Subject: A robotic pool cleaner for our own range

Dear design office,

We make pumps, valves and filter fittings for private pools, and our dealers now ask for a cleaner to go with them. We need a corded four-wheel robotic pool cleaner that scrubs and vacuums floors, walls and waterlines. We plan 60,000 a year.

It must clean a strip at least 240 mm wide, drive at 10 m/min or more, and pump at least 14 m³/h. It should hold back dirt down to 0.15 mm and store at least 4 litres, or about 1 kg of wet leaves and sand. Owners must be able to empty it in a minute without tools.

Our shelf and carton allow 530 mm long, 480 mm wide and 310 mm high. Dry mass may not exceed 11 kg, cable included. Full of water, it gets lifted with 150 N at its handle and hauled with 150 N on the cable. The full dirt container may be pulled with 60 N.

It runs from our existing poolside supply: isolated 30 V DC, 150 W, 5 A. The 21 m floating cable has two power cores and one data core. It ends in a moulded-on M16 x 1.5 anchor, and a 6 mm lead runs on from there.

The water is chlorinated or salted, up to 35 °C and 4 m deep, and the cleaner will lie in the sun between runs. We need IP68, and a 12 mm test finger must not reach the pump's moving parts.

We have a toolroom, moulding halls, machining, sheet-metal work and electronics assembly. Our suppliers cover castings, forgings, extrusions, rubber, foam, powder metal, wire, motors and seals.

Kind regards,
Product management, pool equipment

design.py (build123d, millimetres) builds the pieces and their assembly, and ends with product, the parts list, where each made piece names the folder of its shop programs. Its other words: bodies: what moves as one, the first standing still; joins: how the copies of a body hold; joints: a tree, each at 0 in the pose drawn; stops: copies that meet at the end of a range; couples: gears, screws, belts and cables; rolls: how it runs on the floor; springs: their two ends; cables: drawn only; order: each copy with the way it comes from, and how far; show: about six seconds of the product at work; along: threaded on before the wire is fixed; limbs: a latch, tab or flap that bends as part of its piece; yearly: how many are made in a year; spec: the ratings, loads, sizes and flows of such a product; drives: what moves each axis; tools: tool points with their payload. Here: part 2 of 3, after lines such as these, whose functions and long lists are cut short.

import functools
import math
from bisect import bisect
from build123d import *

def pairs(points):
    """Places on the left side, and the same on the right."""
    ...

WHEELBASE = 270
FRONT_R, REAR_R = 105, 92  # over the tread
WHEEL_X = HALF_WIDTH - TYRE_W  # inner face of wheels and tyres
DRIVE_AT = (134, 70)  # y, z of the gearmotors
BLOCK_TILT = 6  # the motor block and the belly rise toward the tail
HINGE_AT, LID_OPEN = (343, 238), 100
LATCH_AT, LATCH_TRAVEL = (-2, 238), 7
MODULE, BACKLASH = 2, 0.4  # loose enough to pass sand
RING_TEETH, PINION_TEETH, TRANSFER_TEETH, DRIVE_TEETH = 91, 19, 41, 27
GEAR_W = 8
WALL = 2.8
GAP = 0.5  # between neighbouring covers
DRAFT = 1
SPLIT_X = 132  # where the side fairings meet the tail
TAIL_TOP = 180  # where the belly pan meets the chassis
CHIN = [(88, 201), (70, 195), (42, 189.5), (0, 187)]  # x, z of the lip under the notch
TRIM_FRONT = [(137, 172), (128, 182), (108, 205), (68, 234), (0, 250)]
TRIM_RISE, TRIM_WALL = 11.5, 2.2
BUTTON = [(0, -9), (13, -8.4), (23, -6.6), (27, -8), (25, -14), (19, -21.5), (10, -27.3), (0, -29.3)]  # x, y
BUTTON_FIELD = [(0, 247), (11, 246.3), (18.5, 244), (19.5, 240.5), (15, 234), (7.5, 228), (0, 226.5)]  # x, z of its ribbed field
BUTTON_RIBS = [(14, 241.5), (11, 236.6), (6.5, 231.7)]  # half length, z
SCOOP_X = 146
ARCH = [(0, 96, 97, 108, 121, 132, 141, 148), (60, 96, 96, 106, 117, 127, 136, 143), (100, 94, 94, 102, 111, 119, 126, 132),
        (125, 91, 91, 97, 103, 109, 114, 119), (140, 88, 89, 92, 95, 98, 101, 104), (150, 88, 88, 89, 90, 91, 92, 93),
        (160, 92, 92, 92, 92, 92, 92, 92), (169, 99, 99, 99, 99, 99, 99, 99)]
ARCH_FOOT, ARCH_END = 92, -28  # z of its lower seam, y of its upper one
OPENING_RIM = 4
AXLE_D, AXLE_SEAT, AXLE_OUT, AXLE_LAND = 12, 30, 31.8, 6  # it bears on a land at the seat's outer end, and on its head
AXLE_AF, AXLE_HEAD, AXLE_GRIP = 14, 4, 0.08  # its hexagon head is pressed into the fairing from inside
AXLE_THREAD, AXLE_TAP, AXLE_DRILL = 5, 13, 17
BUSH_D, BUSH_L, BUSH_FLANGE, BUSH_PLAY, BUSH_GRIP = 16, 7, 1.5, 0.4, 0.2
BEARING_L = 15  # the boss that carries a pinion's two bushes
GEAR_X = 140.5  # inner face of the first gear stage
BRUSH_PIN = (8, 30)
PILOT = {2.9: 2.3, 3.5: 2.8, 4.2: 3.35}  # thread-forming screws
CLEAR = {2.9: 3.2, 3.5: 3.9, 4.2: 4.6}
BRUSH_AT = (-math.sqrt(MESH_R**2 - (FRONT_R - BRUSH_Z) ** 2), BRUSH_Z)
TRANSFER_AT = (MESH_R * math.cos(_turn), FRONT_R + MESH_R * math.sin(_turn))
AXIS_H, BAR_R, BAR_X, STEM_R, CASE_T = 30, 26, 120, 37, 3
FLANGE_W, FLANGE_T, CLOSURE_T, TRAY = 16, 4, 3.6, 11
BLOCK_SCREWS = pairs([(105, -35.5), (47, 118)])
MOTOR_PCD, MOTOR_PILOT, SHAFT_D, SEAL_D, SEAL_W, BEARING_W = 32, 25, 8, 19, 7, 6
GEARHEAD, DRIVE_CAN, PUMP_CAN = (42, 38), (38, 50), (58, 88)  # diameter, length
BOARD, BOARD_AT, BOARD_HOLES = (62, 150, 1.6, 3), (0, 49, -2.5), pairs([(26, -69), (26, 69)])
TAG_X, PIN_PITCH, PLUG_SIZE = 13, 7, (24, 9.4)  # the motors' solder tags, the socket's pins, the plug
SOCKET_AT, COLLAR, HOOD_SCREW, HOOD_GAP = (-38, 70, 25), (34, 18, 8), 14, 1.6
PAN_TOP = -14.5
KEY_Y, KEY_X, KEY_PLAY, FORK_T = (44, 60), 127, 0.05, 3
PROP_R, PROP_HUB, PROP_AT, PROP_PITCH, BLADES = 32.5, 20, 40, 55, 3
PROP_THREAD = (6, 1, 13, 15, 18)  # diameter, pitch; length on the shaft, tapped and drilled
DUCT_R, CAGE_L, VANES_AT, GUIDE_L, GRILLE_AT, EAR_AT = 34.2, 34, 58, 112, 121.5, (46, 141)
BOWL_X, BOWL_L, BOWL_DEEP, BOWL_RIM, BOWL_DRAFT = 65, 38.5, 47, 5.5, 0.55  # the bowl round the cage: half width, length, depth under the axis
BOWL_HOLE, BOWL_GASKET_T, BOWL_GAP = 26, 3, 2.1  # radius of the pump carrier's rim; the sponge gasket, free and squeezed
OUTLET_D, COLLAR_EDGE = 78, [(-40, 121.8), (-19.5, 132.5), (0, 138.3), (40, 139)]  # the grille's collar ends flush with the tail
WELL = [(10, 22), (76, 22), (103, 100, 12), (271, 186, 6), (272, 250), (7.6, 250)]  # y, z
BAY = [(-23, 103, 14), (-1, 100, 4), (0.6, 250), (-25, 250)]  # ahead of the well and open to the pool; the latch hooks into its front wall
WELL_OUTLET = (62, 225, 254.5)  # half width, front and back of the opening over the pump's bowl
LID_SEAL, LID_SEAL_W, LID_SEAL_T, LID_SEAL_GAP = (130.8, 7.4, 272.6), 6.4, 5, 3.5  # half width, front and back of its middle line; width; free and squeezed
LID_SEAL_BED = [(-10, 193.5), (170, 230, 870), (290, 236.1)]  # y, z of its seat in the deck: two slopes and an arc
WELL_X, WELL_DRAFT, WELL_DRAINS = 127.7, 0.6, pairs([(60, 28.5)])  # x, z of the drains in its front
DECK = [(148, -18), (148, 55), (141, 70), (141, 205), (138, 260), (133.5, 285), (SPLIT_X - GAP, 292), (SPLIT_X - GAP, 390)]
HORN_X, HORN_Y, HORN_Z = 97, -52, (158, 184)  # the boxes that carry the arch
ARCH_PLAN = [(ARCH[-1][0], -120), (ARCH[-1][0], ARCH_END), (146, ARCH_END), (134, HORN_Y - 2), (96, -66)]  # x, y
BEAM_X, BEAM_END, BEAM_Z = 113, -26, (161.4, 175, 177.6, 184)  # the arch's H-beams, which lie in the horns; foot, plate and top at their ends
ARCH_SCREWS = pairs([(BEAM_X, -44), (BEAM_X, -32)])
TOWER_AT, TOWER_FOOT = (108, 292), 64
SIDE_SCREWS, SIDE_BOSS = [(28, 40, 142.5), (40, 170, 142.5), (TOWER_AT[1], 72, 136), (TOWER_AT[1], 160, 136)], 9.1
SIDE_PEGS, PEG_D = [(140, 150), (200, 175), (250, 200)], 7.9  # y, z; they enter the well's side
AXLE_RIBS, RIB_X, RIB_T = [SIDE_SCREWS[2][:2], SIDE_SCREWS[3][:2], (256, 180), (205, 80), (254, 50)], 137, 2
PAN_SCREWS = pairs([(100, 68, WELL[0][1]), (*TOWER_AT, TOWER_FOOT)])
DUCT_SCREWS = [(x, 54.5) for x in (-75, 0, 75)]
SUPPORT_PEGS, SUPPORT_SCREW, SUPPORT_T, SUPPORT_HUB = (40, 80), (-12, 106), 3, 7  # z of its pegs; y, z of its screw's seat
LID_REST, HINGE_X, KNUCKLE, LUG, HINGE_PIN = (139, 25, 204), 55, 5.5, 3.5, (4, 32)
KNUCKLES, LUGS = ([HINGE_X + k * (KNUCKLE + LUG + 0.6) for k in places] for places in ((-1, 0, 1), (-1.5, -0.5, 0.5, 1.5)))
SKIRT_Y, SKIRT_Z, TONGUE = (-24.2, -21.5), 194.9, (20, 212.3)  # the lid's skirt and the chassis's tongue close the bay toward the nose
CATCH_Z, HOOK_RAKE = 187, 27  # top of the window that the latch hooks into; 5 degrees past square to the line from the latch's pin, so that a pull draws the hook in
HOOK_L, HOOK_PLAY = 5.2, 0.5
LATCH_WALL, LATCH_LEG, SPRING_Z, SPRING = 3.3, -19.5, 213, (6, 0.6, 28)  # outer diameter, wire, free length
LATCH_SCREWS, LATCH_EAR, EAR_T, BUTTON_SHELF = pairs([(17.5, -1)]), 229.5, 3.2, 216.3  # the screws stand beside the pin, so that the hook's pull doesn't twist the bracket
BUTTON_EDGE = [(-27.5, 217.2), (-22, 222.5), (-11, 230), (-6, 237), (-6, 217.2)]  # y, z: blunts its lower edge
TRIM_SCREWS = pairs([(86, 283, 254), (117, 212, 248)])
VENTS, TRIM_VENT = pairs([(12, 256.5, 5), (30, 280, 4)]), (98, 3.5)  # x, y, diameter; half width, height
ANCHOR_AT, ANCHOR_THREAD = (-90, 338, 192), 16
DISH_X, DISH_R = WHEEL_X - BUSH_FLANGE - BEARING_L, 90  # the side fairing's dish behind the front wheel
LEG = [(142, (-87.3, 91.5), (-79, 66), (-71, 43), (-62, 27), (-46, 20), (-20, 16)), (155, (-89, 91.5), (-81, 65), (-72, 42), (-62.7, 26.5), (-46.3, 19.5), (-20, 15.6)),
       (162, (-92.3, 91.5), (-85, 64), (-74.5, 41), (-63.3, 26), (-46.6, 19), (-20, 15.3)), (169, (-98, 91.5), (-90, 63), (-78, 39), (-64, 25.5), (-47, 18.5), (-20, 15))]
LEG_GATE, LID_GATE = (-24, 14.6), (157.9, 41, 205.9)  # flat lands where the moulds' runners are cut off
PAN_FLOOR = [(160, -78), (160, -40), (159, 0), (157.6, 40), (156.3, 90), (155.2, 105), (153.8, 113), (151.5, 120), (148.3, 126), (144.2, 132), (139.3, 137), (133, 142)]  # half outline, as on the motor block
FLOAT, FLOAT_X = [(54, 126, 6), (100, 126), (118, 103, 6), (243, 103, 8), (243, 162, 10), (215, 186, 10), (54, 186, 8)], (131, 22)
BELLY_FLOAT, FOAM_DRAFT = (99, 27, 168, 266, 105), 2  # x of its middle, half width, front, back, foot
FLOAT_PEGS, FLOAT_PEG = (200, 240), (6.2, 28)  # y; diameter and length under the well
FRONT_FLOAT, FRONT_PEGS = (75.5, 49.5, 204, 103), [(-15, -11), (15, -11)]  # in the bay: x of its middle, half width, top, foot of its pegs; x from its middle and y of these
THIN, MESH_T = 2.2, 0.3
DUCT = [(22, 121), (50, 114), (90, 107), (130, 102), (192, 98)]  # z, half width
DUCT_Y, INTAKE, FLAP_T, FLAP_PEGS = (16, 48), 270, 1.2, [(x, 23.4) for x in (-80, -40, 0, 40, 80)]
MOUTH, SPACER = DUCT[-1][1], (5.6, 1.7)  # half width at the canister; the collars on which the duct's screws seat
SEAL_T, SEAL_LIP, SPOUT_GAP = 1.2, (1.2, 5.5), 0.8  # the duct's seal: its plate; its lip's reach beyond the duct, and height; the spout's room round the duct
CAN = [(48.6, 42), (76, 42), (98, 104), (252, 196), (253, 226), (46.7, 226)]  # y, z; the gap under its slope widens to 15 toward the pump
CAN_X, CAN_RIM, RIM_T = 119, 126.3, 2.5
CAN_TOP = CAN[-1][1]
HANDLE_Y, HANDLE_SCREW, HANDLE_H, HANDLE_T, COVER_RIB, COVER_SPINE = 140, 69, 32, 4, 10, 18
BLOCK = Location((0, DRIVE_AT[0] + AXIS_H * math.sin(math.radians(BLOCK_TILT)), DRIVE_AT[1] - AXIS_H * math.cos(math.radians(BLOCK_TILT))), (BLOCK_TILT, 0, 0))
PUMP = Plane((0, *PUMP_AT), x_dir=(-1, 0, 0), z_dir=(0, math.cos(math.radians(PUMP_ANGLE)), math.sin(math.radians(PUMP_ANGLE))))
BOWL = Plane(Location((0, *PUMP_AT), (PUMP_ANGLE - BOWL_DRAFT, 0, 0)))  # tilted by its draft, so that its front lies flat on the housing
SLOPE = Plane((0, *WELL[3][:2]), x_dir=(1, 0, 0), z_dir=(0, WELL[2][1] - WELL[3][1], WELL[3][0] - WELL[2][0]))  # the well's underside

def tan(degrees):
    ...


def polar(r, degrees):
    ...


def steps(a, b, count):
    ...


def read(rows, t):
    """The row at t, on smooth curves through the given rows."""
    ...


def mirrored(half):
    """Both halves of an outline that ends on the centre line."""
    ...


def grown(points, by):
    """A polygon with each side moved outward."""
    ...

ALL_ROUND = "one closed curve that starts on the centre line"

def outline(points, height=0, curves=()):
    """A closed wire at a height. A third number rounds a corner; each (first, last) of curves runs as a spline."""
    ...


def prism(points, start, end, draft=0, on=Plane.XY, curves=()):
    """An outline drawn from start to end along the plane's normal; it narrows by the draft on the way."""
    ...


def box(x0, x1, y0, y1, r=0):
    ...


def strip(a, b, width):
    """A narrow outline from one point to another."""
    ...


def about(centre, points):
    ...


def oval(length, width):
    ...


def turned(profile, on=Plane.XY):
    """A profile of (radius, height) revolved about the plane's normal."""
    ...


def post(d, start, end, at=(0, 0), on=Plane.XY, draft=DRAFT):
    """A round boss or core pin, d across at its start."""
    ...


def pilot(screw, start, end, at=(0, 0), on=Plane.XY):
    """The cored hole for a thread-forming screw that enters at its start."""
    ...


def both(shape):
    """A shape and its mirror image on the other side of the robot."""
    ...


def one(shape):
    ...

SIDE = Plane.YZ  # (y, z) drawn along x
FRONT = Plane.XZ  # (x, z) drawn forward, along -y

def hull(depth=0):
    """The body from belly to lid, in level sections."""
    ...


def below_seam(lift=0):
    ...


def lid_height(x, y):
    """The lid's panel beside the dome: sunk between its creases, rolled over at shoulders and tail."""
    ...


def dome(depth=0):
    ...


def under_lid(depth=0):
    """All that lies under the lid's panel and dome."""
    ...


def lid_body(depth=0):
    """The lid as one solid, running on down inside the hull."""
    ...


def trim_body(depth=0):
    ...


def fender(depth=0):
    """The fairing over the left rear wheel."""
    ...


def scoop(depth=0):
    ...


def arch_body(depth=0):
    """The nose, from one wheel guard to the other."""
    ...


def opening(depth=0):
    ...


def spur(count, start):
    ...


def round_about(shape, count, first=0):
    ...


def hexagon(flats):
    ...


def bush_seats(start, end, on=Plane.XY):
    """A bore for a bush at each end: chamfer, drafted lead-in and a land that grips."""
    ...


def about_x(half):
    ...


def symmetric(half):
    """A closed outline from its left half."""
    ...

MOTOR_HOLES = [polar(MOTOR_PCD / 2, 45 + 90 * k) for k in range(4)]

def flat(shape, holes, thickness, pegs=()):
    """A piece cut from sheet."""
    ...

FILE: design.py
def bowl_body(depth=0, wider=0):
    """With a depth, the room inside; wider: grown to the rim."""
    top, out = 55, wider - depth
    lean = top * tan(BOWL_DRAFT)
    walls = prism(box(-80, 80, -lean - out, BOWL_L + lean + out), top, -60, BOWL_DRAFT)
    return one(walls & prism(grown(symmetric([(BOWL_X, top), (BOWL_X - 3, -BOWL_DEEP, 42)]), out), 10, -50, on=FRONT))


def under_slope(gap):
    """All that lies further than a gap under the well, as seen from the bowl."""
    return BOWL.location.inverse() * prism(box(-200, 200, -200, 200), -gap, -200, on=SLOPE)


def bowl_holes(out=0):
    """For the pump carrier and for the flow guide; out: how far they run on behind."""
    return [post(2 * BOWL_HOLE + 0.45, 0.4, -BOWL_L / 2, on=FRONT, draft=0), post(2 * DUCT_R + 5.1, -BOWL_L / 2, -BOWL_L - 1 - out, (0, BOWL_L * tan(BOWL_DRAFT)), FRONT, 0)]


def make_bowl():
    """Closes round the flow guide's cage and rises to the well's outlet, so that the pump draws through the filter only. The cage's feet hold it on the housing."""
    with BuildPart() as bowl:
        add([bowl_body(), bowl_body(wider=BOWL_RIM - THIN) - under_slope(BOWL_GAP + THIN)])
        add(both(prism(box(STEM_R + 0.9, STEM_R + 3.7, -3.6, 1), 45, -25, BOWL_DRAFT)))  # these straddle the housing's stem
        add(under_slope(BOWL_GAP), mode=Mode.INTERSECT)
        add([bowl_body(THIN), *bowl_holes()], mode=Mode.SUBTRACT)
    return bowl.part


BOWL_MOUTH = box(THIN - BOWL_X, BOWL_X - THIN, THIN - BOWL_L / 2 - 0.4, BOWL_L / 2 + 0.4 - THIN, 1)
BOWL_GASKET = (grown(BOWL_MOUTH, BOWL_RIM - 0.3), [BOWL_MOUTH], BOWL_GASKET_T)


def make_bowl_gasket():
    return flat(*BOWL_GASKET)


def flatted(d, start, end):
    """A shaft end with a flat of d / 8, facing +x."""
    return one(post(d, start, end, draft=0) - prism(box(3 * d / 8, d, -d, d), start, end))


def flatted_bore(d, mouth, floor):
    """A drafted lead-in, then a press fit on the last 6 mm of a flatted shaft."""
    land, flare = floor - 6, (floor - 6 - mouth) * tan(0.6)
    bore = turned([(0, mouth), (d / 2 + flare, mouth), (d / 2, land), (d / 2, floor), (0, floor)])
    return [one(bore - prism([(3 * d / 8 + flare, mouth), (3 * d / 8, land), (3 * d / 8, floor), (d, floor), (d, mouth)], -d, d, on=FRONT)), post(d + 1.2, mouth, mouth + 0.6, draft=45)]


def make_drive_pinion():
    """The shaft's flat drives it; a post on the side fairing keeps it on."""
    root = MODULE * (DRIVE_TEETH / 2 - 1.25)
    with BuildPart() as pinion:
        add(spur(DRIVE_TEETH, 0))
        add(post(2 * root - 5, 0, GEAR_W - 2.4, draft=2), mode=Mode.SUBTRACT)
        add(turned([(0, -5), (6.3, -5), (6.5, GEAR_W - 1), (6.3, GEAR_W + 2.4, 2), (0, GEAR_W + 2.4)]))
        add(flatted_bore(SHAFT_D - 0.08, -5, GEAR_W), mode=Mode.SUBTRACT)
    return pinion.part


def blade_grid(wider=0):
    """The middle of a blade that points along +x: chords on a left-handed helix, so that turning about +z drives the water along +z."""
    return [[Vector(x, y, PROP_AT - PROP_PITCH * math.atan2(y, max(x, 7)) / (2 * math.pi)) for y in steps(-half - wider, half + wider, 5)]
            for x, half in ((3, 3.5), (10, 8), (17, 12), (24, 14), (30, 13), (36, 9))]


def propeller_core():
    return post(PROP_THREAD[0] - PROP_THREAD[1], PROP_HUB, PROP_AT + 7, draft=0.52)


def make_propeller():
    """Screws on against the shaft's shoulder; the pump turns one way only, which tightens it, and it comes off by hand."""
    rise, (d, pitch, _, tapped, drilled) = Vector(0, 0, 1), PROP_THREAD
    wires = [Wire([Edge.make_spline([p + rise for p in row]), Edge.make_line(row[-1] + rise, row[-1] - rise), Edge.make_spline([p - rise for p in row[::-1]]),
                   Edge.make_line(row[0] - rise, row[0] + rise)]) for row in blade_grid()]
    with BuildPart() as propeller:
        add(round_about(one(Solid.make_loft(wires) & post(2 * PROP_R, 0, 60, draft=0)), BLADES))
        add(turned([(0, PROP_HUB), (5.5, PROP_HUB), (6.4, PROP_AT - 7), (6.5, PROP_AT), (6.4, PROP_AT + 6), (4.5, PROP_AT + 10, 3), (0, PROP_AT + 10)]))
        add([post(d, PROP_HUB, PROP_HUB + tapped, draft=0), post(d - pitch, PROP_HUB, PROP_HUB + drilled, draft=0), propeller_core()], mode=Mode.SUBTRACT)
    return propeller.part


def make_flow_guide():
    """Slotted cage, propeller duct and straightening vanes."""
    r, lean = DUCT_R, VANES_AT * tan(0.55)
    with BuildPart() as guide:
        add(turned([(r + 0.4, THIN), (r + 2, THIN), (r + 2 + lean, VANES_AT), (r + 1.95, GUIDE_L - 0.5), (r + 1.5, GUIDE_L), (r + 0.1, GUIDE_L), (r - lean, VANES_AT), (r, THIN + 0.5)]))
        add(round_about(prism(box(r - 3, r + 5, -4.3, 4.3), -1, CAGE_L, 1.5), 16), mode=Mode.SUBTRACT)
        add(turned([(0, VANES_AT + 38), (4, VANES_AT + 38, 2.5), (9, VANES_AT), (6.8, VANES_AT), (2.2, VANES_AT + 35.5), (0, VANES_AT + 35.5)]))
        add(round_about(prism([(7.6, VANES_AT), (r + 1, VANES_AT), (r + 1, VANES_AT + 34), (3.4, VANES_AT + 34)], -2, 2, on=FRONT)
                        & prism(box(0, 40, -1.1, 1.1), VANES_AT, VANES_AT + 34, 0.6), 5, 90))
        add(prism(box(-3, 3, r - 2, r + 4), GUIDE_L + 1, GUIDE_L - 4, DRAFT), mode=Mode.SUBTRACT)  # keyway for the grille
    return guide.part


def make_grille():
    r, (reach, high) = OUTLET_D / 2 - 0.4, EAR_AT
    with BuildPart() as grille:
        add(turned([(r, GRILLE_AT), (r - 0.25, GUIDE_L - 7), (DUCT_R + 2.7, GUIDE_L - 7), (DUCT_R + 2.2, GUIDE_L - 6), (DUCT_R + 2.1, GUIDE_L), (DUCT_R + 0.9, GUIDE_L), (DUCT_R + 0.7, GRILLE_AT)]))
        add(turned([(r, GRILLE_AT), (r - 0.2, high), (DUCT_R + 1.9, high), (DUCT_R + 1.7, GRILLE_AT)])
            & prism([*COLLAR_EDGE, (COLLAR_EDGE[-1][0], GUIDE_L), (COLLAR_EDGE[0][0], GUIDE_L)], -50, 50, on=SIDE, curves=[(0, len(COLLAR_EDGE) - 1)]))
        add([turned([(k - 0.9, GRILLE_AT), (k + 0.9, GRILLE_AT), (k + 0.7, GRILLE_AT - 6), (k - 0.7, GRILLE_AT - 6)]) for k in (5.5, 15.5, 25.5)])
        add(round_about(prism(box(5.5, DUCT_R + 2, -0.9, 0.9), GRILLE_AT, GRILLE_AT - 6, 2), 6, 30))
        add(prism(box(-2.7, 2.7, DUCT_R + 0.9, DUCT_R + 3), GUIDE_L + 1, GUIDE_L - 3.5, DRAFT))
        add(prism([(r - 3, GRILLE_AT - 1), (r - 0.4, GRILLE_AT - 1), (r, GRILLE_AT), (r + 0.2, high), (reach + 5, high), (reach + 5, high + 2.4), (r - 2.6, high + 2.4)], -5, 5, on=SIDE))
        add(post(CLEAR[3.5], high, high + 3, (0, reach), draft=0), mode=Mode.SUBTRACT)
    return grille.part


def make_hood():
    """Covers the plug; z = 0 on its gasket. The neck is tapped M12 x 1.5 for the cable gland."""
    with BuildPart() as hood:
        add([prism(oval(COLLAR[0] + 1, COLLAR[1] + 1), 0, 3, DRAFT), prism(box(-4.5, 4.5, -HOOD_SCREW - 4.5, HOOD_SCREW + 4.5, 4), 0, 3, DRAFT),
             prism(oval(31.5, 15.5), 1, 24, DRAFT), post(18.4, 1, 35)])
        add([prism(box(x - 0.7, x + 0.7, -9, 9), 2, 20, 0.6) for x in (-10, 10)])
        add([prism(oval(27, 11), 0, 21.5, DRAFT), post(13, 0, 24, draft=DRAFT), post(12, 23, 36, draft=0), *[post(CLEAR[2.9], -1, 4, (0, y), draft=0) for y in (HOOD_SCREW, -HOOD_SCREW)]], mode=Mode.SUBTRACT)
    return hood.part


def make_board():
    with BuildPart() as board:
        with BuildSketch():
            RectangleRounded(BOARD[0], BOARD[1], BOARD[3])
            with Locations(*BOARD_HOLES):
                Circle(1.6, mode=Mode.SUBTRACT)
        extrude(amount=BOARD[2])
    return board.part


# ================================================================ bought parts
def motor_case(stages):
    """A motor behind its front face, with its pilot, four M3 holes and two solder tags."""
    z, profile = 0, [(SHAFT_D / 2 + 0.03, -12), (SHAFT_D / 2 + 0.03, 1.5), (MOTOR_PILOT / 2 - 0.05, 1.5), (MOTOR_PILOT / 2 - 0.05, 0)]
    for d, length in stages:
        profile += [(d / 2, z), (d / 2, z - length, 1.5)]
        z -= length
    with BuildPart() as motor:
        add(turned([*profile, (7, z), (7, z - 3), (0, z - 3), (0, -12)]))
        add([prism(box(x - 0.4, x + 0.4, -2, 2), z + 1, z - 5) for x in (-TAG_X, TAG_X)])
        with Locations(*MOTOR_HOLES):
            Hole(1.5, 7)
    return motor.part


def make_gearmotor():
    return motor_case([GEARHEAD, DRIVE_CAN])


def make_gearmotor_shaft():
    with BuildPart() as shaft:
        hub = GEAR_X - 5 - BAR_X + CASE_T
        add([post(SHAFT_D, -12, hub, draft=0), flatted(SHAFT_D, hub, hub + 5 + GEAR_W)])
    return shaft.part


def make_pump_motor():
    return motor_case([PUMP_CAN])


def make_pump_shaft():
    with BuildPart() as shaft:
        add([post(SHAFT_D, -12, PROP_HUB + CASE_T, draft=0), post(PROP_THREAD[0], PROP_HUB + CASE_T, PROP_HUB + CASE_T + PROP_THREAD[2], draft=0)])
    return shaft.part


def ring(bore, outside, width):
    with BuildPart() as part:
        with BuildSketch():
            Circle(outside / 2)
            Circle(bore / 2, mode=Mode.SUBTRACT)
        extrude(amount=width)
    return part.part


def make_lip_seal():
    r, lip = SEAL_D / 2 + 0.1, SHAFT_D / 2 - 0.1
    with BuildPart() as seal:
        add(turned([(lip + 0.6, 0), (r - 0.4, 0), (r, 0.6), (r, SEAL_W), (r - 1.6, SEAL_W), (r - 1.6, 2), (lip + 2, 2), (lip + 2, 6), (lip + 0.6, 6), (lip, 5), (lip + 0.6, 3), (lip, 0.8)]))
    return seal.part


def make_o_ring():
    with BuildPart() as seal:
        Torus(21.75, 0.75)
    return seal.part


def make_socket():
    with BuildPart() as socket:
        add([prism(oval(27, 11), 0, 6), prism(oval(21.8, 6.8), 0, -5)])
        add([post(2, z0, z1, (x, 0), draft=0) for x in (-PIN_PITCH, 0, PIN_PITCH) for z0, z1 in ((-4, -9), (5, 13))])
    return socket.part


def make_plug():
    with BuildPart() as plug:
        add(prism(oval(*PLUG_SIZE), 6, 22))
        add([post(2, 5, 13.5, (x, 0), draft=0) for x in (-PIN_PITCH, 0, PIN_PITCH)], mode=Mode.SUBTRACT)
    return plug.part


def make_gland():
    with BuildPart() as gland:
        add([prism(hexagon(15), 0, 3.5), turned([(0, -8), (6, -8), (6, 5.5), (8.4, 5.5), (8.4, 22, 5), (0, 22)])])
        add(post(6.2, -9, 23, draft=0), mode=Mode.SUBTRACT)
    return gland.part


def make_anchor():
    """Moulded on to the cable where its foam jacket ends: a threaded stub, a flange with two flats, and a ribbed guard against kinks."""
    r = ANCHOR_THREAD / 2
    guard = [p for k in range(6) for p in ((9 - k / 2, 6 + 6 * k), (9 - k / 2, 10 + 6 * k), (7.5 - k / 3, 10 + 6 * k), (7.5 - k / 3, 12 + 6 * k))]
    with BuildPart() as anchor:
        add(turned([(3.1, -14), (r - 0.8, -14), (r, -13.2), (r, 0), (11, 0), (11, 6), *guard, (5, 42), (5, 8), (3.1, 8)]))
        add(both(prism(box(9.5, 12, -8, 8), 1.5, 6)), mode=Mode.SUBTRACT)
    return anchor.part


def make_anchor_nut():
    with BuildPart() as nut:
        add(prism(hexagon(24), 0, 8))
        add(post(ANCHOR_THREAD, -1, 9, draft=0), mode=Mode.SUBTRACT)
    return nut.part


def dowel(d, length):
    # Grooved pins: the three ridges that key them into the plastic are left off
    with BuildPart() as pin:
        Cylinder(d / 2, length, align=(Align.CENTER, Align.CENTER, Align.MIN))
        chamfer(pin.edges().filter_by(GeomType.CIRCLE), d / 10)
    return pin.part


def screw(d, length, head, high, point=True):
    tip = [(d / 10, -length), (d / 2, 0.8 * d - length)] if point else [(0.38 * d, -length), (d / 2, 0.12 * d - length)]
    with BuildPart() as part:
        add(turned([(0, -length), *tip, (d / 2, 0), (head / 2, 0), (head / 2, high, 0.55 * high), (0, high)]))
        cross = [prism(box(-0.5 * d, 0.5 * d, -0.1 * d, 0.1 * d), high + 1, high / 3), prism(box(-0.1 * d, 0.1 * d, -0.5 * d, 0.5 * d), high + 1, high / 3)]
        add(cross if d != AXLE_THREAD else prism(hexagon(3), high + 1, 0.8), mode=Mode.SUBTRACT)
    return part.part


@functools.cache
def tapping(d, length):
    return screw(d, length, *{2.9: (5.5, 2.4), 3.5: (6.6, 2.9), 4.2: (8, 3.5)}[d])


# ================================================================ body
def well_x(z):
    return WELL_X + (z - WELL[0][1]) * tan(WELL_DRAFT)


def horn_y(z):
    return HORN_Y + (HORN_Z[1] - z) * tan(WELL_DRAFT)


def front_y(z):
    (y0, z0), (y1, z1) = WELL[0], WELL[-1][:2]
    return y0 + (y1 - y0) * (z - z0) / (z1 - z0)


def between_sides(shape, depth):
    return one(shape & prism(symmetric([(well_x(0) - depth, 0), (well_x(260) - depth, 260)]), -300, 80, on=FRONT))


@functools.cache
def well(depth=0):
    """The filter well; with a depth, the room inside."""
    return between_sides(prism(grown(WELL, -depth), -140, 140, on=SIDE), depth)


@functools.cache
def bay(depth=0):
    """The bay ahead of the well, with its two horns and the cup for the centre support's screw; with a depth, the room inside."""
    top, (y, z) = BAY[2][1] + 5, SUPPORT_SCREW
    horn = prism(box(HORN_X + depth, 140, horn_y(top) + depth, -10), top, HORN_Z[0] + depth, WELL_DRAFT)
    crotch = prism(grown([(-15, 97), (15, 97), (0, 114, 4)], depth), 30, -5, 2, FRONT)  # clears the brush's centre support
    tub = prism(grown(BAY, -depth), -140, 140, on=SIDE).fuse(*both(horn)).cut(crotch)
    return between_sides(tub + post(13 - 2 * depth, z + depth, z + 14, (0, y), draft=-DRAFT), depth)


def slope_z(y):
    (y0, z0), (y1, z1) = WELL[2][:2], WELL[3][:2]
    return z0 + (z1 - z0) * (y - y0) / (y1 - y0)


def beam_lean(y):
    return (BEAM_END - y) * tan(0.55)


def towers(depth=0):
    return both(post(36 - 2 * depth, 245, TOWER_FOOT + depth, TOWER_AT, draft=1.1))


def niche(depth=0):
    return post(25 + 2 * depth, ANCHOR_AT[2] - depth, 260, ANCHOR_AT[:2], draft=-1.5)


def outlet():
    return post(OUTLET_D, 100, 160, on=PUMP, draft=0)


def outlet_arch():
    return outlet() + prism(box(-OUTLET_D / 2, OUTLET_D / 2, -OUTLET_D, 0), 100, 160, on=PUMP)


def about_hinge(points):
    return about(HINGE_AT, points)


STOP_LEAN, STOP_OFF, STOP_L = 40, 6.5, 12  # the pad on which the open lid rests, 12 degrees past its balance


def hook_z(y):
    """The top of the latch's window, where it passes through the bay's front wall."""
    return CATCH_Z + (LATCH_LEG - 1.8 - y) * tan(HOOK_RAKE)


def chassis_holes(out=0):
    """What the side cores make, through the left side and through the front; out: how far they run on outside."""
    side = [pilot(4.2, x + 1, x - (14.3 if y < TOWER_AT[1] else 18), (y, z), SIDE) for y, z, x in SIDE_SCREWS] + [post(PEG_D + 0.3, 120, 135 + out, at, SIDE, 0) for at in SIDE_PEGS]
    side.append(post(HINGE_PIN[0] - 0.08, LUGS[0] - LUG, LUGS[-1] + LUG + out, HINGE_AT, SIDE, 0))
    front = [post(5.1, -15, out - 7, at, FRONT, 0) for at in [(0, z) for z in SUPPORT_PEGS] + WELL_DRAINS]
    return side, [*front, prism([(-19, CATCH_Z - 10), (-19, hook_z(-19)), (-26, hook_z(-26)), (-28 - out, hook_z(-26)), (-28 - out, CATCH_Z - 10)], -10.5, 10.5, on=SIDE)]


def make_chassis(drilled=True):
    floor, side, front = WELL[0][1], *chassis_holes()
    (y0, z0), (y1, z1) = [polar(math.hypot(STOP_OFF, t), STOP_LEAN + 180 + math.degrees(math.atan2(t, STOP_OFF))) for t in (-3, STOP_L + 1.5)]
    pad = about_hinge([(y0 - 3, z0), (y0, z0), (y1, z1), (y1 + 0.2, z1 - 8), (y0 - 3, z1 - 8)])
    lug = about_hinge([(-12, -2), (-6.2, -1.5), (-5.4, 5.4, 4.5), (5.6, 5.4, 5), (6.2, -28), (-12, -28)])
    lugs = [prism(lug, x - LUG / 2, x + LUG / 2, on=SIDE) for x in LUGS]
    ear = [PUMP.from_local_coords((0, EAR_AT[0] + r, EAR_AT[1] - s)) for r, s in ((4, 0), (-3.6, 0), (-8, 2.5), (-8, 5), (-3.6, 11), (4, 11))]
    with BuildPart() as chassis:
        add(hull() & prism(symmetric(DECK), TAIL_TOP + GAP, 260))
        add([well(), bay(), *towers(), *both(prism(box(well_x(HORN_Z[1]) - 1, 151.8, SKIRT_Y[0] - 0.2, 16), HORN_Z[1], 205) - below_seam(-WALL))])
        add(below_seam(), mode=Mode.INTERSECT)
        add(one(hull(WALL) & below_seam(-WALL)).cut(well(), bay(), *towers(), niche(WALL)), mode=Mode.SUBTRACT)
        bosses = [post(SIDE_BOSS, x, TOWER_AT[0] + 8, (y, z), SIDE, -0.6) for y, z, x in SIDE_SCREWS]
        web = prism(box(TOWER_AT[1] - 1, TOWER_AT[1] + 1, SIDE_SCREWS[2][1], 200), SPLIT_X - 1, TOWER_AT[0] + 8, -0.55, SIDE)  # stiffens a tower between its bosses
        add([s for piece in (*bosses, web) for s in both(piece)])
        add([well(WALL), bay(WALL), *towers(WALL), niche(), prism(box(-150, 150, -70, -26), HORN_Z[1], 210),
             *both(prism(box(BEAM_X - 8.2, BEAM_X + 8.2, HORN_Y - 5, HORN_Y + 6), HORN_Z[0] + WALL, 200, -0.6))], mode=Mode.SUBTRACT)
        add(prism(seal_line(LID_SEAL_W / 2 + 0.4), 190, 250) - prism(lid_seal_ground(), -150, 150, on=SIDE), mode=Mode.SUBTRACT)
        add([post(9, floor + 1, CAN[0][1], at[:2]) for at in DUCT_SCREWS + PAN_SCREWS[::2]] + [post(9, z + 1, z + 16, (x, y)) for x, y, z in PAN_SCREWS[1::2]])
        add([post(9, HORN_Z[0] + 1, BEAM_Z[1] - beam_lean(y - 4.2), (x, y)) for x, y in ARCH_SCREWS])
        add([post(FLOAT_PEG[0], slope_z(y) + 1.5, slope_z(y) - FLOAT_PEG[1], (x, y), draft=0.55) for x, y in pairs([(BELLY_FLOAT[0], y) for y in FLOAT_PEGS])])
        add([post(FLOAT_PEG[0], FRONT_FLOAT[3], FRONT_FLOAT[3] + FLOAT_PEG[1], at, draft=0.55) for at in pairs([(FRONT_FLOAT[0] + x, y) for x, y in FRONT_PEGS])])
        add([*both(post(9, LID_REST[2] - 3.5, LID_REST[2], LID_REST[:2])), prism(box(-TONGUE[0], TONGUE[0], *SKIRT_Y), SKIRT_Z - 2, TONGUE[1], 0.6)
             & prism(symmetric([(TONGUE[0] + 1, SKIRT_Z - 3), (TONGUE[0] + 1, TONGUE[1] - 10), (TONGUE[0] - 5, TONGUE[1] + 1)]), 0, 40, on=FRONT)])
        add(both(one(prism(pad, LUGS[0], LUGS[-1], on=SIDE).fuse(*lugs) - hull(1))))
        add(prism([*[(p.Y, p.Z) for p in ear], (ear[-1].Y - 0.2, ear[0].Z + 0.1)], -3.2, 3.2, on=SIDE))  # takes the grille's screw
        add([*[s for hole in side for s in both(hole)], *front, outlet_arch(), *[post(PILOT[3.5], EAR_AT[1] + 1, EAR_AT[1] - 12, (0, EAR_AT[0]), PUMP, 0)] * drilled,
             post(ANCHOR_THREAD + 0.3, ANCHOR_AT[2] + 1, ANCHOR_AT[2] - 5, ANCHOR_AT[:2], draft=0), prism(box(-DUCT[0][1] - 0.4, DUCT[0][1] + 0.4, DUCT_Y[0] - 0.4, DUCT_Y[1] + 0.4, 5), floor - 1, floor + 4),
             prism([(SKIRT_Y[0] + 0.8, TONGUE[1]), (SKIRT_Y[1], TONGUE[1]), (SKIRT_Y[1], TONGUE[1] - 5)], -11, 11, on=SIDE),  # leads the hook in
             prism(box(-WELL_OUTLET[0], WELL_OUTLET[0], *WELL_OUTLET[1:], 4), 150, 186),  # to the pump
             post(CLEAR[3.5], SUPPORT_SCREW[1] - 1, SUPPORT_SCREW[1] + 4, (0, SUPPORT_SCREW[0]), draft=0), *both(post(4, 95, 106, (100, -7), draft=0)),  # the last two drain the bay
             *[pilot(4.2, BEAM_Z[1] + 1, HORN_Z[0] + 2.2, at) for at in ARCH_SCREWS],
             *[pilot(3.5, floor - 1, floor + 22, at) for at in DUCT_SCREWS], *[pilot(4.2, z - 1, z + 22, (x, y)) for x, y, z in PAN_SCREWS]], mode=Mode.SUBTRACT)
    return chassis.part


def leg(depth=0, start=0):
    """The wheel guard's lower front; with a depth, the room that it leaves toward the wheel."""
    rings = [outline(grown([*points, (points[-1][0], points[0][1])], -depth)[:-1] + [(0, 16 + depth), (0, 100 + depth), (points[0][0] + depth, 100 + depth)], x, [(0, len(points) - 1)])
             for x, *points in LEG]
    return SIDE * Solid.make_loft(rings)


@functools.cache
def side_shell(depth=0):
    return one(hull(depth) & prism(box(SPLIT_X - 8, 200, -5, 400), 10, 262)).fuse(fender(depth)).cut(scoop(depth))


@functools.cache
def side_fairing():
    """The left side: fender, wheel guard, and the seats of both axles and both pinions."""
    belly = lambda y: BLOCK.position.Z + (PAN_TOP - WALL) / math.cos(math.radians(BLOCK_TILT)) + (y - BLOCK.position.Y) * tan(BLOCK_TILT)
    hub, floor, rim = Plane((0, 0, FRONT_R), x_dir=(0, 1, 0), z_dir=(1, 0, 0)), DISH_X + WALL, ARCH[-1][0]
    axles = [(0, FRONT_R), (WHEELBASE, REAR_R)]
    with BuildPart() as side:
        add(side_shell())
        add(side_shell(WALL), mode=Mode.SUBTRACT)
        add(one(prism([(0, 260), (0, 105), (30, 20), (111, belly(111)), (390, belly(390)), (390, 260)], SPLIT_X, 200, on=SIDE) & below_seam()), mode=Mode.INTERSECT)
        add(prism([(12, 196), (12, 22.2), (64, 22.2), (64, 25), (14.7, 25), (14.7, 196)], DISH_X + 1, WELL_X, 0.6, SIDE)
            - prism(symmetric([(well_x(z) + 0.4, z) for z in (0, 250)]), -100, 0, on=FRONT))  # closes the belly toward the brush
        add([prism(box(35, 64, 22.2, 25), DISH_X, 161.5, on=SIDE), post(5, 161.5, GEAR_X + GEAR_W + 3.4, DRIVE_AT, SIDE)])
        add(turned([(0, DISH_X), (DISH_R - 0.15, DISH_X), (DISH_R, 161), (DISH_R - 0.15, rim), (0, rim)], hub) & prism(box(ARCH_END + GAP, 100, 0, 200), 100, 200, on=SIDE))
        add(leg() & prism(box(-110, LEG[0][-1][0], 0, ARCH_FOOT - GAP), 100, 200, on=SIDE))
        add([post(2 * DISH_R - 5.8, floor, rim + 1, on=hub, draft=-DRAFT) & prism(box(ARCH_END, 100, 0, 200), 100, 200, on=SIDE),
             leg(WALL) & prism(box(-110, ARCH_END + 1, 0, 110), floor, 200, on=SIDE),
             prism(grown([*LEG[0][1:], (0, 16), (0, 100), (LEG[0][1][0], 100)], -2.2), LEG[0][0] - 1, DISH_X, DRAFT, SIDE, [(0, len(LEG[0]) - 2)])], mode=Mode.SUBTRACT)
        add(post(2 * DISH_R - 12, DISH_X, floor, on=hub, draft=0))
        add(prism(box(LEG_GATE[0] - 4, LEG_GATE[0] + 4, LEG_GATE[1], LEG_GATE[1] + 2), rim, rim - 2.6, on=SIDE))
        flare = [(DISH_R - 1, 159), (92, 160), (95, 165), (ARCH[-1][1], rim), (DISH_R + 5, rim), (DISH_R - 1, 163)]
        add(turned(flare, hub) & prism(box(ARCH_END + GAP, 0, 150, 220), 100, 200, on=SIDE))  # the guard runs on from the arch
        add([post(BUSH_D + 6, floor - 1, DISH_X + BEARING_L, at, SIDE) for at in (BRUSH_AT, TRANSFER_AT)])
        for at, wall in zip(axles, (DISH_X + 1.4, 158.5)):
            on = Plane((0, *at), x_dir=(0, 1, 0), z_dir=(1, 0, 0))
            add(turned([(0, RIB_X), (9.9, RIB_X), (10.15, wall), (10, WHEEL_X), (0, WHEEL_X)], on))
            add([on * rib for rib in round_about(prism([(8, wall), (24, wall), (24, wall + 2), (8, WHEEL_X - 2)], -1, 1, on=FRONT), 4)])
        inside = one(hull(1.4) & prism(box(110, 200, 100, 330), 35, 230))
        cups = [post(SIDE_BOSS + 4.8, x - 2.5, DISH_X + 1 if y < DISH_R else 175, (y, z), SIDE, -0.6) for y, z, x in SIDE_SCREWS]
        lines = [(axles[1], end) for end in AXLE_RIBS] + list(zip(AXLE_RIBS[:2], AXLE_RIBS[1:3]))
        ribs = [prism(strip(a, b, RIB_T), RIB_X + 0.5, 165, -0.55, SIDE) for a, b in lines]
        key = prism(box(*KEY_Y, 0.3, 2.5), KEY_X + 7, 170, -0.55, SIDE) + prism(box(*KEY_Y, 0.3, 2.5), KEY_X + 7, KEY_X, 0.3, SIDE)
        key &= prism(about((0, sum(KEY_Y) / 2), about_x([(KEY_X, 6.5), (KEY_X + 4, 10.5), (180, 10.5)])), -5, 10)  # its corners lead it in
        add(cups[:2] + [one(piece & inside) for piece in (*cups[2:], *ribs, BLOCK * key)])
        add([one(post(PEG_D, well_x(z) - WALL, 175, (y, z), SIDE, -0.55) & inside.fuse(fender(1.4))) for y, z in SIDE_PEGS])
        r, head = (AXLE_D - AXLE_GRIP / 2) / 2, WHEEL_X - AXLE_SEAT
        seat = [(0, WHEEL_X), (r, WHEEL_X), (r, WHEEL_X - AXLE_LAND), (r + 0.25, head), (0, head)]
        walls = [side_shell(WALL).find_intersection_points(Axis((200, *at), (-1, 0, 0)))[0][0].X - 1 for at in SIDE_PEGS]
        hollows = [bush_seats(DISH_X, DISH_X + BEARING_L, Plane((0, *at), z_dir=(1, 0, 0))) for at in (BRUSH_AT, TRANSFER_AT)]
        hollows += [post(4.9, 120, x, at, SIDE, 0.55) for at, x in zip(SIDE_PEGS, walls)]
        for at in axles:
            on = Plane((0, *at), x_dir=(0, 1, 0), z_dir=(1, 0, 0))
            hollows.append(turned(seat, on).fuse(prism(hexagon(AXLE_AF - AXLE_GRIP), head, RIB_X, on=on), prism(hexagon(AXLE_AF + 0.8), RIB_X, RIB_X + 0.6, 40, on)))
        for y, z, x in SIDE_SCREWS:  # the front sockets place the fairing; the rear ones leave room for shrinkage
            hollows.append(post(CLEAR[4.2], x - 1, x + 4, (y, z), SIDE, 0).fuse(post(9.2, x + WALL, 168, (y, z), SIDE, -0.6), post(SIDE_BOSS + (0.15 if y < DISH_R else 0.6), x, x - 3, (y, z), SIDE, -3)))
        add(hollows, mode=Mode.SUBTRACT)
    return side.part


def make_left_side():
    return side_fairing()


def make_right_side():
    with BuildPart() as side:
        add(side_fairing())
        mirror(about=Plane.YZ, mode=Mode.REPLACE)
    return side.part


def arch_shell(depth=0):
    roof = below_seam(-depth).fuse(*both(prism(box(160 + depth, 200, -120, 20), 100, 230)))
    return one(one(arch_body(depth) & roof) - opening(depth))


def make_arch():
    rear = ARCH_PLAN[-1][1]
    with BuildPart() as arch:
        add(arch_shell())
        add(prism(symmetric(ARCH_PLAN), ARCH_FOOT, 230), mode=Mode.INTERSECT)
        add([arch_shell(WALL), prism(box(-146, 146, rear, 0), 80, 160)], mode=Mode.SUBTRACT)
        add([opening(OPENING_RIM) - arch_body(0.7), *both(prism(box(46, 54, 159.4, 161), 60, 110, on=FRONT))], mode=Mode.SUBTRACT)  # the mouth's sunk rim, and two drain slots
        foot, low, high, top = BEAM_Z
        beam = [box(BEAM_X - 6, BEAM_X + 6, low, high), *[box(BEAM_X + x - 0.8, BEAM_X + x + 0.8, foot, top) for x in (-6.4, 6.4)]]
        add([s for part in beam for s in both(one(prism(part, -BEAM_END, 110, -0.55, FRONT) & arch_body(1.4)))])
        add([one(prism(box(x - 0.8, x + 0.8, 153, 189), -rear + 2, 110, -0.6, FRONT) & arch_shell(1.4)) for x in (-66, -22, 22, 66)])
        add([post(CLEAR[4.2], low - 1, high + 1, at, draft=0) for at in ARCH_SCREWS], mode=Mode.SUBTRACT)
    return arch.part


def pan_cups(depth=0):
    """They rise to the chassis and sink the heads of its screws."""
    return [BLOCK.inverse() * post(15 - 2 * depth, z - depth, z - 45, (x, y), draft=-8) for x, y, z in PAN_SCREWS]

def make_pan():
    """Drawn square to the motor block that it carries. With grille and flow guide out, four screws let both down between the sides."""
    under, back, edge = PAN_TOP - WALL, BLOCK.inverse(), PAN_FLOOR[0]
    with BuildPart() as pan:
        add(back * one(hull() & prism(box(GAP - SPLIT_X, SPLIT_X - GAP, 200, 400), 0, TAIL_TOP)))
        add(one((back * hull(WALL)) & prism(box(-150, 150, 0, 300), PAN_TOP, 200)), mode=Mode.SUBTRACT)
        add([prism(symmetric(PAN_FLOOR), under, PAN_TOP), prism(box(-edge[0], edge[0], edge[1], edge[1] + 2.2), PAN_TOP, PAN_TOP + 3.9, DRAFT)])
        add(pan_cups() + [post(8, PAN_TOP - 1, -CLOSURE_T, at) for at in BLOCK_SCREWS])
        add([prism(box(way * x - 0.8, way * x + 0.8, 48, 128), PAN_TOP - 1, PAN_TOP + 2.8, DRAFT) for way in (1, -1) for x in (64, 88)])
        add([one(one(prism(box(x - 1.1, x + 1.1, 150, 260), PAN_TOP - 1, 48, 0.55) & (back * hull(1.4))) - back * hull(WALL + 2.5)) for x in (-62, 0, 62)])  # ribs up the tail
        add([prism(box(-200, 200, -120, 300), under, -80), *pan_cups(2.4), back * outlet(), *[back * post(CLEAR[4.2], z - 3, z + 1, (x, y), draft=-7) for x, y, z in PAN_SCREWS],
             *[pilot(3.5, 0, PAN_TOP - 1.2, at) for at in BLOCK_SCREWS]], mode=Mode.SUBTRACT)
    return pan.part


def lid_floor(lift=GAP):
    chin = mirrored([(x, z + lift - GAP) for x, z in CHIN])
    return below_seam(lift) - prism([*chin, (-CHIN[0][0], 210), (CHIN[0][0], 210)], 20, 60, on=FRONT, curves=[(0, len(chin) - 1)])


def shield(rows, out=0):
    return grown(mirrored(rows)[:-1], out)


def trim_cups(depth=0):
    return [post(8 + 2 * depth, z - depth, lid_height(x, y) + (-1.6 if depth else 8), (x, y), draft=-DRAFT) for x, y, z in TRIM_SCREWS]


def seal_line(out):
    x, front, back = LID_SEAL
    return box(-x - out, x + out, front - out, back + out, 4 + out)


def square_to_deck(y, z):
    """Where a cut through the gasket's middle at y, square to the sloping deck, passes the height z."""
    (y0, z0, *_), (y1, z1, *_) = LID_SEAL_BED[:2] if y < LID_SEAL_BED[1][0] else LID_SEAL_BED[1:]
    slope = (z1 - z0) / (y1 - y0)
    return y - (z - z0 - slope * (y - y0) - LID_SEAL_T / 2) * slope


def lid_seal_ground(lift=0):
    return grown([*LID_SEAL_BED, (LID_SEAL_BED[-1][0], 150), (LID_SEAL_BED[0][0], 150)], lift)


def make_lid_gasket():
    """Cut flat and stuck into its seat round the well. The lid's fence squeezes it by 30 %; at the sponge's 8 kPa the lid is pressed shut with 15 N."""
    outer, inner = [Solid.make_loft([outline([(x, square_to_deck(y, z), r) for x, y, r in seal_line(way * LID_SEAL_W / 2)], z) for z in (190, 250)], ruled=True) for way in (1, -1)]
    with BuildPart() as gasket:
        add(outer & prism(lid_seal_ground(LID_SEAL_T), -150, 150, on=SIDE))
        add([inner, prism(lid_seal_ground(), -150, 150, on=SIDE)], mode=Mode.SUBTRACT)
    return gasket.part


def make_lid():
    tail = [polar(math.hypot(STOP_OFF, t), STOP_LEAN + 180 + LID_OPEN + math.degrees(math.atan2(t, STOP_OFF))) for t in (0, STOP_L)]
    knuckle = about_hinge([(-27, 0.3), (-5.2, 0.3), (-4, -5.2, 3), *tail, (10.5, 7, 2), (-27, 14.5)])
    rib = about_hinge([(-8, 0.4), (-45, 0.4), (-92, 19), (-92, 40), (-8, 40)])
    gap = TONGUE[0] + 0.5
    skirt = [(gap, 240), (gap, SKIRT_Z), (160, SKIRT_Z), (160, 240)]
    fence = prism(seal_line(0.7), 198, 285, -0.55) - prism(seal_line(-0.7), 198, 285, 0.55)  # presses on the gasket
    web = lambda x, y0, y1, foot: prism(box(x - 0.75, x + 0.75, y0, y1), foot, 285, -0.55)
    # The skirt, the hinge's ribs, the wall behind the finger recess, the webs behind the latch's bosses, and the webs that hold the canister down.
    inner = [prism(skirt, 0, 40, on=FRONT) & prism(box(0, 170, SKIRT_Y[0] + 0.1, SKIRT_Y[1] - 0.1), 234, 160, 0.52),
             *[prism(rib, 0, 90, on=SIDE) & prism(box(x - 0.9, x + 0.9, 240, 340), HINGE_AT[1], 280, -0.55) for x in KNUCKLES],
             prism([(SCOOP_X - 2.2, 90, 3), (158, 90), (158, 91.6), (SCOOP_X - 0.7, 91.6, 1.5), (SCOOP_X - 0.7, 166.4, 1.5), (158, 166.4), (158, 168), (SCOOP_X - 2.2, 168, 3)], 215, 262, -0.55) - below_seam(GAP),
             web(LATCH_SCREWS[0][0], LATCH_SCREWS[0][1] + 2, LID_SEAL[1], LATCH_EAR + 0.15), web(30, HANDLE_Y - 10, HANDLE_Y + 10, CAN_TOP + THIN + HANDLE_H + 0.8)]
    outer = [one(prism(knuckle, x - KNUCKLE / 2, x + KNUCKLE / 2, on=SIDE) - lid_body(1.4)) for x in KNUCKLES]
    with BuildPart() as lid:
        add(lid_body())
        add([lid_body(WALL), lid_floor()], mode=Mode.SUBTRACT)
        stubs = [post(7.4, LATCH_EAR, 280, at, draft=-0.6) for at in LATCH_SCREWS] + both(post(5, LID_REST[2], 250, LID_REST[:2], draft=-0.6))
        stubs += [post(12.4, z - THIN, 280, (x, y), draft=-DRAFT) for x, y, z in TRIM_SCREWS]
        add((Compound(stubs) & under_lid(1.4)).solids())
        add(one(one(fence & under_lid(1.4)) - prism(lid_seal_ground(LID_SEAL_GAP), -150, 150, on=SIDE)))
        add([s for piece in [one(w & lid_body(1.4)) for w in inner] + outer for s in both(piece)])
        add(prism(box(LID_GATE[1] - 4, LID_GATE[1] + 4, LID_GATE[2] - 0.5, LID_GATE[2] + 1.7), LID_GATE[0] - 2, LID_GATE[0], on=SIDE))
        add([prism(shield(BUTTON, 0.8), 212, 256, curves=ALL_ROUND), *trim_cups(), *[post(CLEAR[2.9], z + 1, z - 4, (x, y), draft=0) for x, y, z in TRIM_SCREWS],
             *[pilot(3.5, LATCH_EAR - 1, LATCH_EAR + 18, at) for at in LATCH_SCREWS], *[post(d, 250, 280, (x, y), draft=0) for x, y, d in VENTS],
             *both(post(HINGE_PIN[0] + 0.25, LUGS[0], LUGS[-1], HINGE_AT, SIDE, 0))], mode=Mode.SUBTRACT)
    return lid.part


def trim_vent():
    return one(prism(box(-TRIM_VENT[0], TRIM_VENT[0], 200, TRIM_FRONT[-1][1] + 4), 240, 285) & (Pos(0, 0, TRIM_VENT[1]) * under_lid()))


def make_trim():
    with BuildPart() as trim:
        add(trim_body())
        add([trim_body(TRIM_WALL), Pos(0, 0, 0.25) * under_lid(), trim_vent()], mode=Mode.SUBTRACT)
        add([post(6.4, z, 290, (x, y), draft=-0.6) & trim_body(TRIM_WALL / 2) for x, y, z in TRIM_SCREWS])
        add([pilot(2.9, z - 1, z + 10.5, (x, y)) for x, y, z in TRIM_SCREWS], mode=Mode.SUBTRACT)
    return trim.part


def make_button():
    y, z = LATCH_AT
    stop = Vector(0, LATCH_WALL - y, -13).rotate(Axis.X, -LATCH_TRAVEL)  # meets the bracket when the button is down
    back, shelf = LATCH_LEG + 2.5, BUTTON_SHELF + 2.4
    cheek = [(back - 1, CATCH_Z - 1), (back + 1, CATCH_Z - 1), (-8, 212), (y + stop.Y, z + stop.Z), (LATCH_WALL - 1.4, z - 1), (LATCH_WALL, z + 4), (LATCH_WALL, z + 6.5), (-11.5, z + 7),
             (-19, 234), (-27, shelf + 1), (-27, shelf - 1), (back - 1, shelf - 1)]
    leg = [(back, shelf), (-27.8, shelf + 0.1), (-27.8, BUTTON_SHELF + 0.1), (LATCH_LEG, BUTTON_SHELF), *[(at, hook_z(at) - HOOK_PLAY) for at in (LATCH_LEG, LATCH_LEG - HOOK_L)],
           (LATCH_LEG - HOOK_L, CATCH_Z - 2.4), (back - 1.4, CATCH_Z - 8), (back, CATCH_Z - 8)]
    ribs = [Edge.make_three_point_arc(*[dome(1).find_intersection_points(Axis((x, -60, h), (0, 1, 0)))[0][0] for x in (-w, 0, w)]) for w, h in BUTTON_RIBS]
    with BuildPart() as button:
        add(prism(shield(BUTTON), BUTTON_SHELF + 1, 260, curves=ALL_ROUND) & dome(-1))
        add([dome(3.2), prism(BUTTON_EDGE, -40, 40, on=SIDE), prism(shield(BUTTON_FIELD), 0, 40, on=FRONT, curves=ALL_ROUND) - dome(0.3)], mode=Mode.SUBTRACT)
        add([Solid.sweep(Face(Wire.make_circle(1.7, Plane(rib @ 0, z_dir=rib % 0))), Wire([rib])) for rib in ribs])
        add([*both(prism(cheek, 0, 9, on=SIDE) & prism(box(5.4, 8.4, 170, 260), 28, -8, 0.55, FRONT)), prism(leg, -8.5, 8.5, on=SIDE)])
        add(post(SPRING[0] - 1.6, 0.5 - back, -back - 4.5, (0, SPRING_Z), FRONT, 5))
        add(post(3.25, -10, 10, LATCH_AT, SIDE, 0), mode=Mode.SUBTRACT)
    return button.part


def make_latch_bracket():
    y, z = LATCH_AT
    back = LATCH_WALL + 2.5
    foot, reach = LATCH_EAR - EAR_T, LATCH_SCREWS[0][0] + 5
    cheek = [(y - 4, foot - 0.5), (LATCH_WALL + 1, foot - 12), (LATCH_WALL + 1, z + 5), (y, z + 4.5), (y - 4, z + 2)]
    with BuildPart() as bracket:
        add(prism(symmetric([(11.4, z + 7, 2), (11.4, LATCH_EAR), (reach, LATCH_EAR), (reach, foot - 2), (11.4, SPRING_Z - 6, 2)]), -LATCH_WALL, -back, on=FRONT))
        add(both(prism(cheek, 0, 12, on=SIDE) & prism(box(8.4, 11.4, 200, 260), -LATCH_WALL - 1, 8, 0.55, FRONT)))
        add(both(prism(box(9, reach, foot, LATCH_EAR), -LATCH_WALL - 1, 4 - y, 0.55, FRONT)))
        add(post(SPRING[0] - 1.6, -LATCH_WALL - 1, -LATCH_WALL + 5, (0, SPRING_Z), FRONT, 5))
        add([post(2.94, -13, 13, LATCH_AT, SIDE, 0), *[post(CLEAR[3.5], LATCH_EAR + 1, foot - 1, at, draft=0) for at in LATCH_SCREWS]], mode=Mode.SUBTRACT)
    return bracket.part


SPRING_FITTED = LATCH_WALL - LATCH_LEG - 2.5


def make_latch_spring():
    return ring(SPRING[0] - 2 * SPRING[1], SPRING[0], SPRING_FITTED)


def make_centre_support():
    """Two pegs plug into the well's front; one screw, driven down through the bay, keeps them there."""
    (y, z), (screw_y, top) = BRUSH_AT, SUPPORT_SCREW
    plate = [(front_y(25), 25), (y - 44, z - 27, 26), (-19, top, 3), (-6, top), (-6, 95), (front_y(93), 93)]
    with BuildPart() as support:
        add(prism(plate, -SUPPORT_T / 2, SUPPORT_T / 2, on=SIDE))
        add([post(13.4, 0, way * SUPPORT_HUB, BRUSH_AT, SIDE) for way in (1, -1)] + [post(7, top, top - 14, (0, screw_y), draft=0)])
        add([turned([(0, 4 - front_y(h)), (2.5, 2 - front_y(h)), (2.5, -front_y(h) - 3.5), (2, -front_y(h) - 4.3), (0, -front_y(h) - 4.3)], FRONT.shift_origin((0, 0, h))) for h in SUPPORT_PEGS])
        add([post(BRUSH_PIN[0] - 0.1, -SUPPORT_HUB, SUPPORT_HUB, BRUSH_AT, SIDE, 0), pilot(3.5, top + 1, top - 12, (0, screw_y))], mode=Mode.SUBTRACT)
    return support.part


def make_side_float():
    """Pushed on to two of the fairing's pegs; z = 0 on its middle plane."""
    half = FLOAT_X[1] / 2
    with BuildPart() as foam:
        add([prism(FLOAT, 0, way * half, FOAM_DRAFT) for way in (1, -1)])
        add([post(PEG_D - 0.7, 0, way * half, at, draft=-FOAM_DRAFT) for way in (1, -1) for at in SIDE_PEGS[:2]], mode=Mode.SUBTRACT)
    return foam.part


def make_front_float():
    """Pushed down on to two pegs in the bay, beside the latch; x = 0 on its middle plane."""
    _, half, top, foot = FRONT_FLOAT
    with BuildPart() as foam:
        add(one(prism(grown(BAY, -WALL - GAP), -half - 1, half + 1, on=SIDE) & prism(box(-half, half, -40, 20), top, 90, WELL_DRAFT)))
        add([post(FLOAT_PEG[0] - 0.6, foot, foot + FLOAT_PEG[1] + 1, at, draft=0.55) for at in FRONT_PEGS], mode=Mode.SUBTRACT)
    return foam.part


def make_belly_float():
    """Pushed up on to two pegs under the well, beside the pump; x = 0 on its middle plane."""
    _, half, front, back, foot = BELLY_FLOAT
    with BuildPart() as foam:
        add(prism(box(-half, half, front, back, 4), foot, 190, DRAFT))
        add([prism(box(-50, 50, -200, 50), -0.2, 100, on=SLOPE), *[post(FLOAT_PEG[0] - 0.6, slope_z(y) + 3, slope_z(y) - FLOAT_PEG[1] - 1, (0, y), draft=0.55) for y in FLOAT_PEGS]], mode=Mode.SUBTRACT)
    return foam.part


# ================================================================ water path
def duct_body(depth=0):
    low, high = DUCT[0][0], DUCT[-1][0]
    rings = []
    for z in steps(low - 3 * bool(depth) - 1, high - depth, 9):
        x, lean = read(DUCT, max(z, low))[0] + max(low - z, 0) * 0.05 - 1.15 * depth, (z - low) * tan(0.6) + depth
        rings.append(outline(box(-x, x, DUCT_Y[0] + lean, DUCT_Y[1] - lean, 5.5 - depth), z))
    return Solid.make_loft(rings)


def duct_top(out):
    lean = (DUCT[-1][0] - DUCT[0][0]) * tan(0.6)
    return grown(box(-MOUTH, MOUTH, DUCT_Y[0] + lean, DUCT_Y[1] - lean, 5.5), out)


THROAT, FLAP_Z = box(4 - MOUTH, MOUTH - 4, 26.5, DUCT_Y[1] - 4.6, 3), DUCT[-1][0] + SEAL_T


def make_duct():
    low, high, half = DUCT[0][0], DUCT[-1][0], INTAKE / 2
    with BuildPart() as duct:
        add([duct_body(), prism(box(-half - 4, half + 4, 8, 59, 4), low, low - 2.5), prism(box(-half - THIN, half + THIN, 9.8, DUCT_Y[1] + 0.4, 4), low - 1, low - 10, DRAFT)])
        add([post(SPACER[0], low - 2.5, low - 2.5 - SPACER[1], at) for at in DUCT_SCREWS])
        add([duct_body(THIN), prism(box(-half, half, 12, DUCT_Y[1] - 1.8, 2), low - 10, low - 2.5, DRAFT), prism(THROAT, high - 4, high + 1),
             *[post(CLEAR[3.5], low + 1, low - 5, at, draft=0) for at in DUCT_SCREWS]], mode=Mode.SUBTRACT)
        neck = SEAL_T + FLAP_T
        peg = symmetric([(1.5, -1), (1.5, neck), (2.3, neck), (2.3, neck + 1), (1, neck + 2.6)])  # seal and flap button over their heads
        add([Pos(*at, high) * prism(peg, -1, 1, on=FRONT) for at in FLAP_PEGS])
    return duct.part


def seal_lip(depth=0):
    (reach, high), low = SEAL_LIP, DUCT[-1][0]
    return Solid.make_loft([outline(duct_top(out - depth), z) for out, z in ((0.3, low), (reach, low + high))], ruled=True)


def make_duct_seal():
    """Seats the flap; its lip wipes the inside of the canister's spout, and the pressure across the mesh presses it on."""
    low = DUCT[-1][0]
    with BuildPart() as seal:
        add(seal_lip())
        add([seal_lip(0.9) & prism(box(-110, 110, 0, 60), FLAP_Z, 210), prism(THROAT, low, FLAP_Z), *[post(3.4, low, FLAP_Z, at, draft=0) for at in FLAP_PEGS]], mode=Mode.SUBTRACT)
    return seal.part


FLAP = (box(1.5 - MOUTH, MOUTH - 1.5, 18.8, DUCT_Y[1] - 2.8, 4.5), [], FLAP_T, [(3, at) for at in FLAP_PEGS])


def make_flap():
    return flat(*FLAP)


def make_drain_flap():
    """Its upper half is stuck to the well's front; suction presses the lower half on to the drain. y = 0 at the drain's middle."""
    return flat(box(-7, 7, -4.3, 15), [], 0.8)


def make_lip():
    y, z = DUCT_Y[1] + 0.6, DUCT[0][0] - 2.5
    with BuildPart() as lip:
        add(prism([(y, z), (59, z), (59, z - 2), (y + 2.2, z - 2), (y + 1.4, 3), (y, 3)], -INTAKE / 2, INTAKE / 2, on=SIDE))
        add([post(SPACER[0] - 0.2, z + 1, z - 3, at, draft=0) for at in DUCT_SCREWS], mode=Mode.SUBTRACT)
    return lip.part


def can_x(z):
    return CAN_X + (z - CAN[0][1]) * tan(WELL_DRAFT)


def canister_body(depth=0):
    side = grown([*CAN[:4], (CAN[4][0] + 0.2, CAN_TOP + 9), (CAN[5][0] - 0.095, CAN_TOP + 9)], -depth)
    return one(prism(side, -130, 130, on=SIDE) & prism(symmetric([(can_x(0) - depth, 0), (can_x(250) - depth, 250)]), -300, 0, on=FRONT))


def canister_windows(out=0):
    """Through the left side, the steep floor and the sloping floor; out: how far they run on outside."""
    side = [[(57, 51), (70, 51), (91.5, 110), (123, 129), (56, 129)], [(56, 135), (133, 135), (147, 143.5), (147, 216), (55.5, 216)], [(153, 147), (244, 201.5), (244, 216), (153, 216)]]
    columns = [(x, x + 51) for x in (-111, -54, 3, 60)]
    return ([prism(w, 112, 126 + out, on=SIDE) for w in side],
            [prism(box(a, b, 52, 96, 3), -70, -100 - 3 * out, on=FRONT) for a, b in columns], [prism(box(a, b, 105, 242, 3), 100, 200) for a, b in columns])


def canister_mouth():
    return prism(symmetric([(MOUTH - 6.5, DUCT[-1][0] + SEAL_LIP[1] + 1.5), (MOUTH - 6, 240)]), 0.1 - CAN[5][0], -55, on=FRONT)


# The mesh panels lie flush in the inside of the frames, which are moulded over their edges.
MESHES = {"side": grown(CAN, -4), "slope": box(-115, 115, -86, 86), "steep": box(-115, 115, -29.5, 29.5), "top": box(-115, 115, -39, 39)}
COVER_MESH_Y = (HANDLE_Y - 46, HANDLE_Y + 54)


def floor_mesh_place(k):
    (y0, z0), (y1, z1) = grown(CAN, MESH_T - THIN)[k:k + 2]
    return Plane((0, (y0 + y1) / 2, (z0 + z1) / 2), x_dir=(1, 0, 0), z_dir=(0, z0 - z1, y1 - y0)).location


def side_mesh_place(way):
    lean = Plane((way * (can_x(0) - THIN), 0, 0), x_dir=(0, 1, 0), z_dir=(1, 0, -way * tan(WELL_DRAFT)))
    return lean.offset(-MESH_T * (way < 0)).location
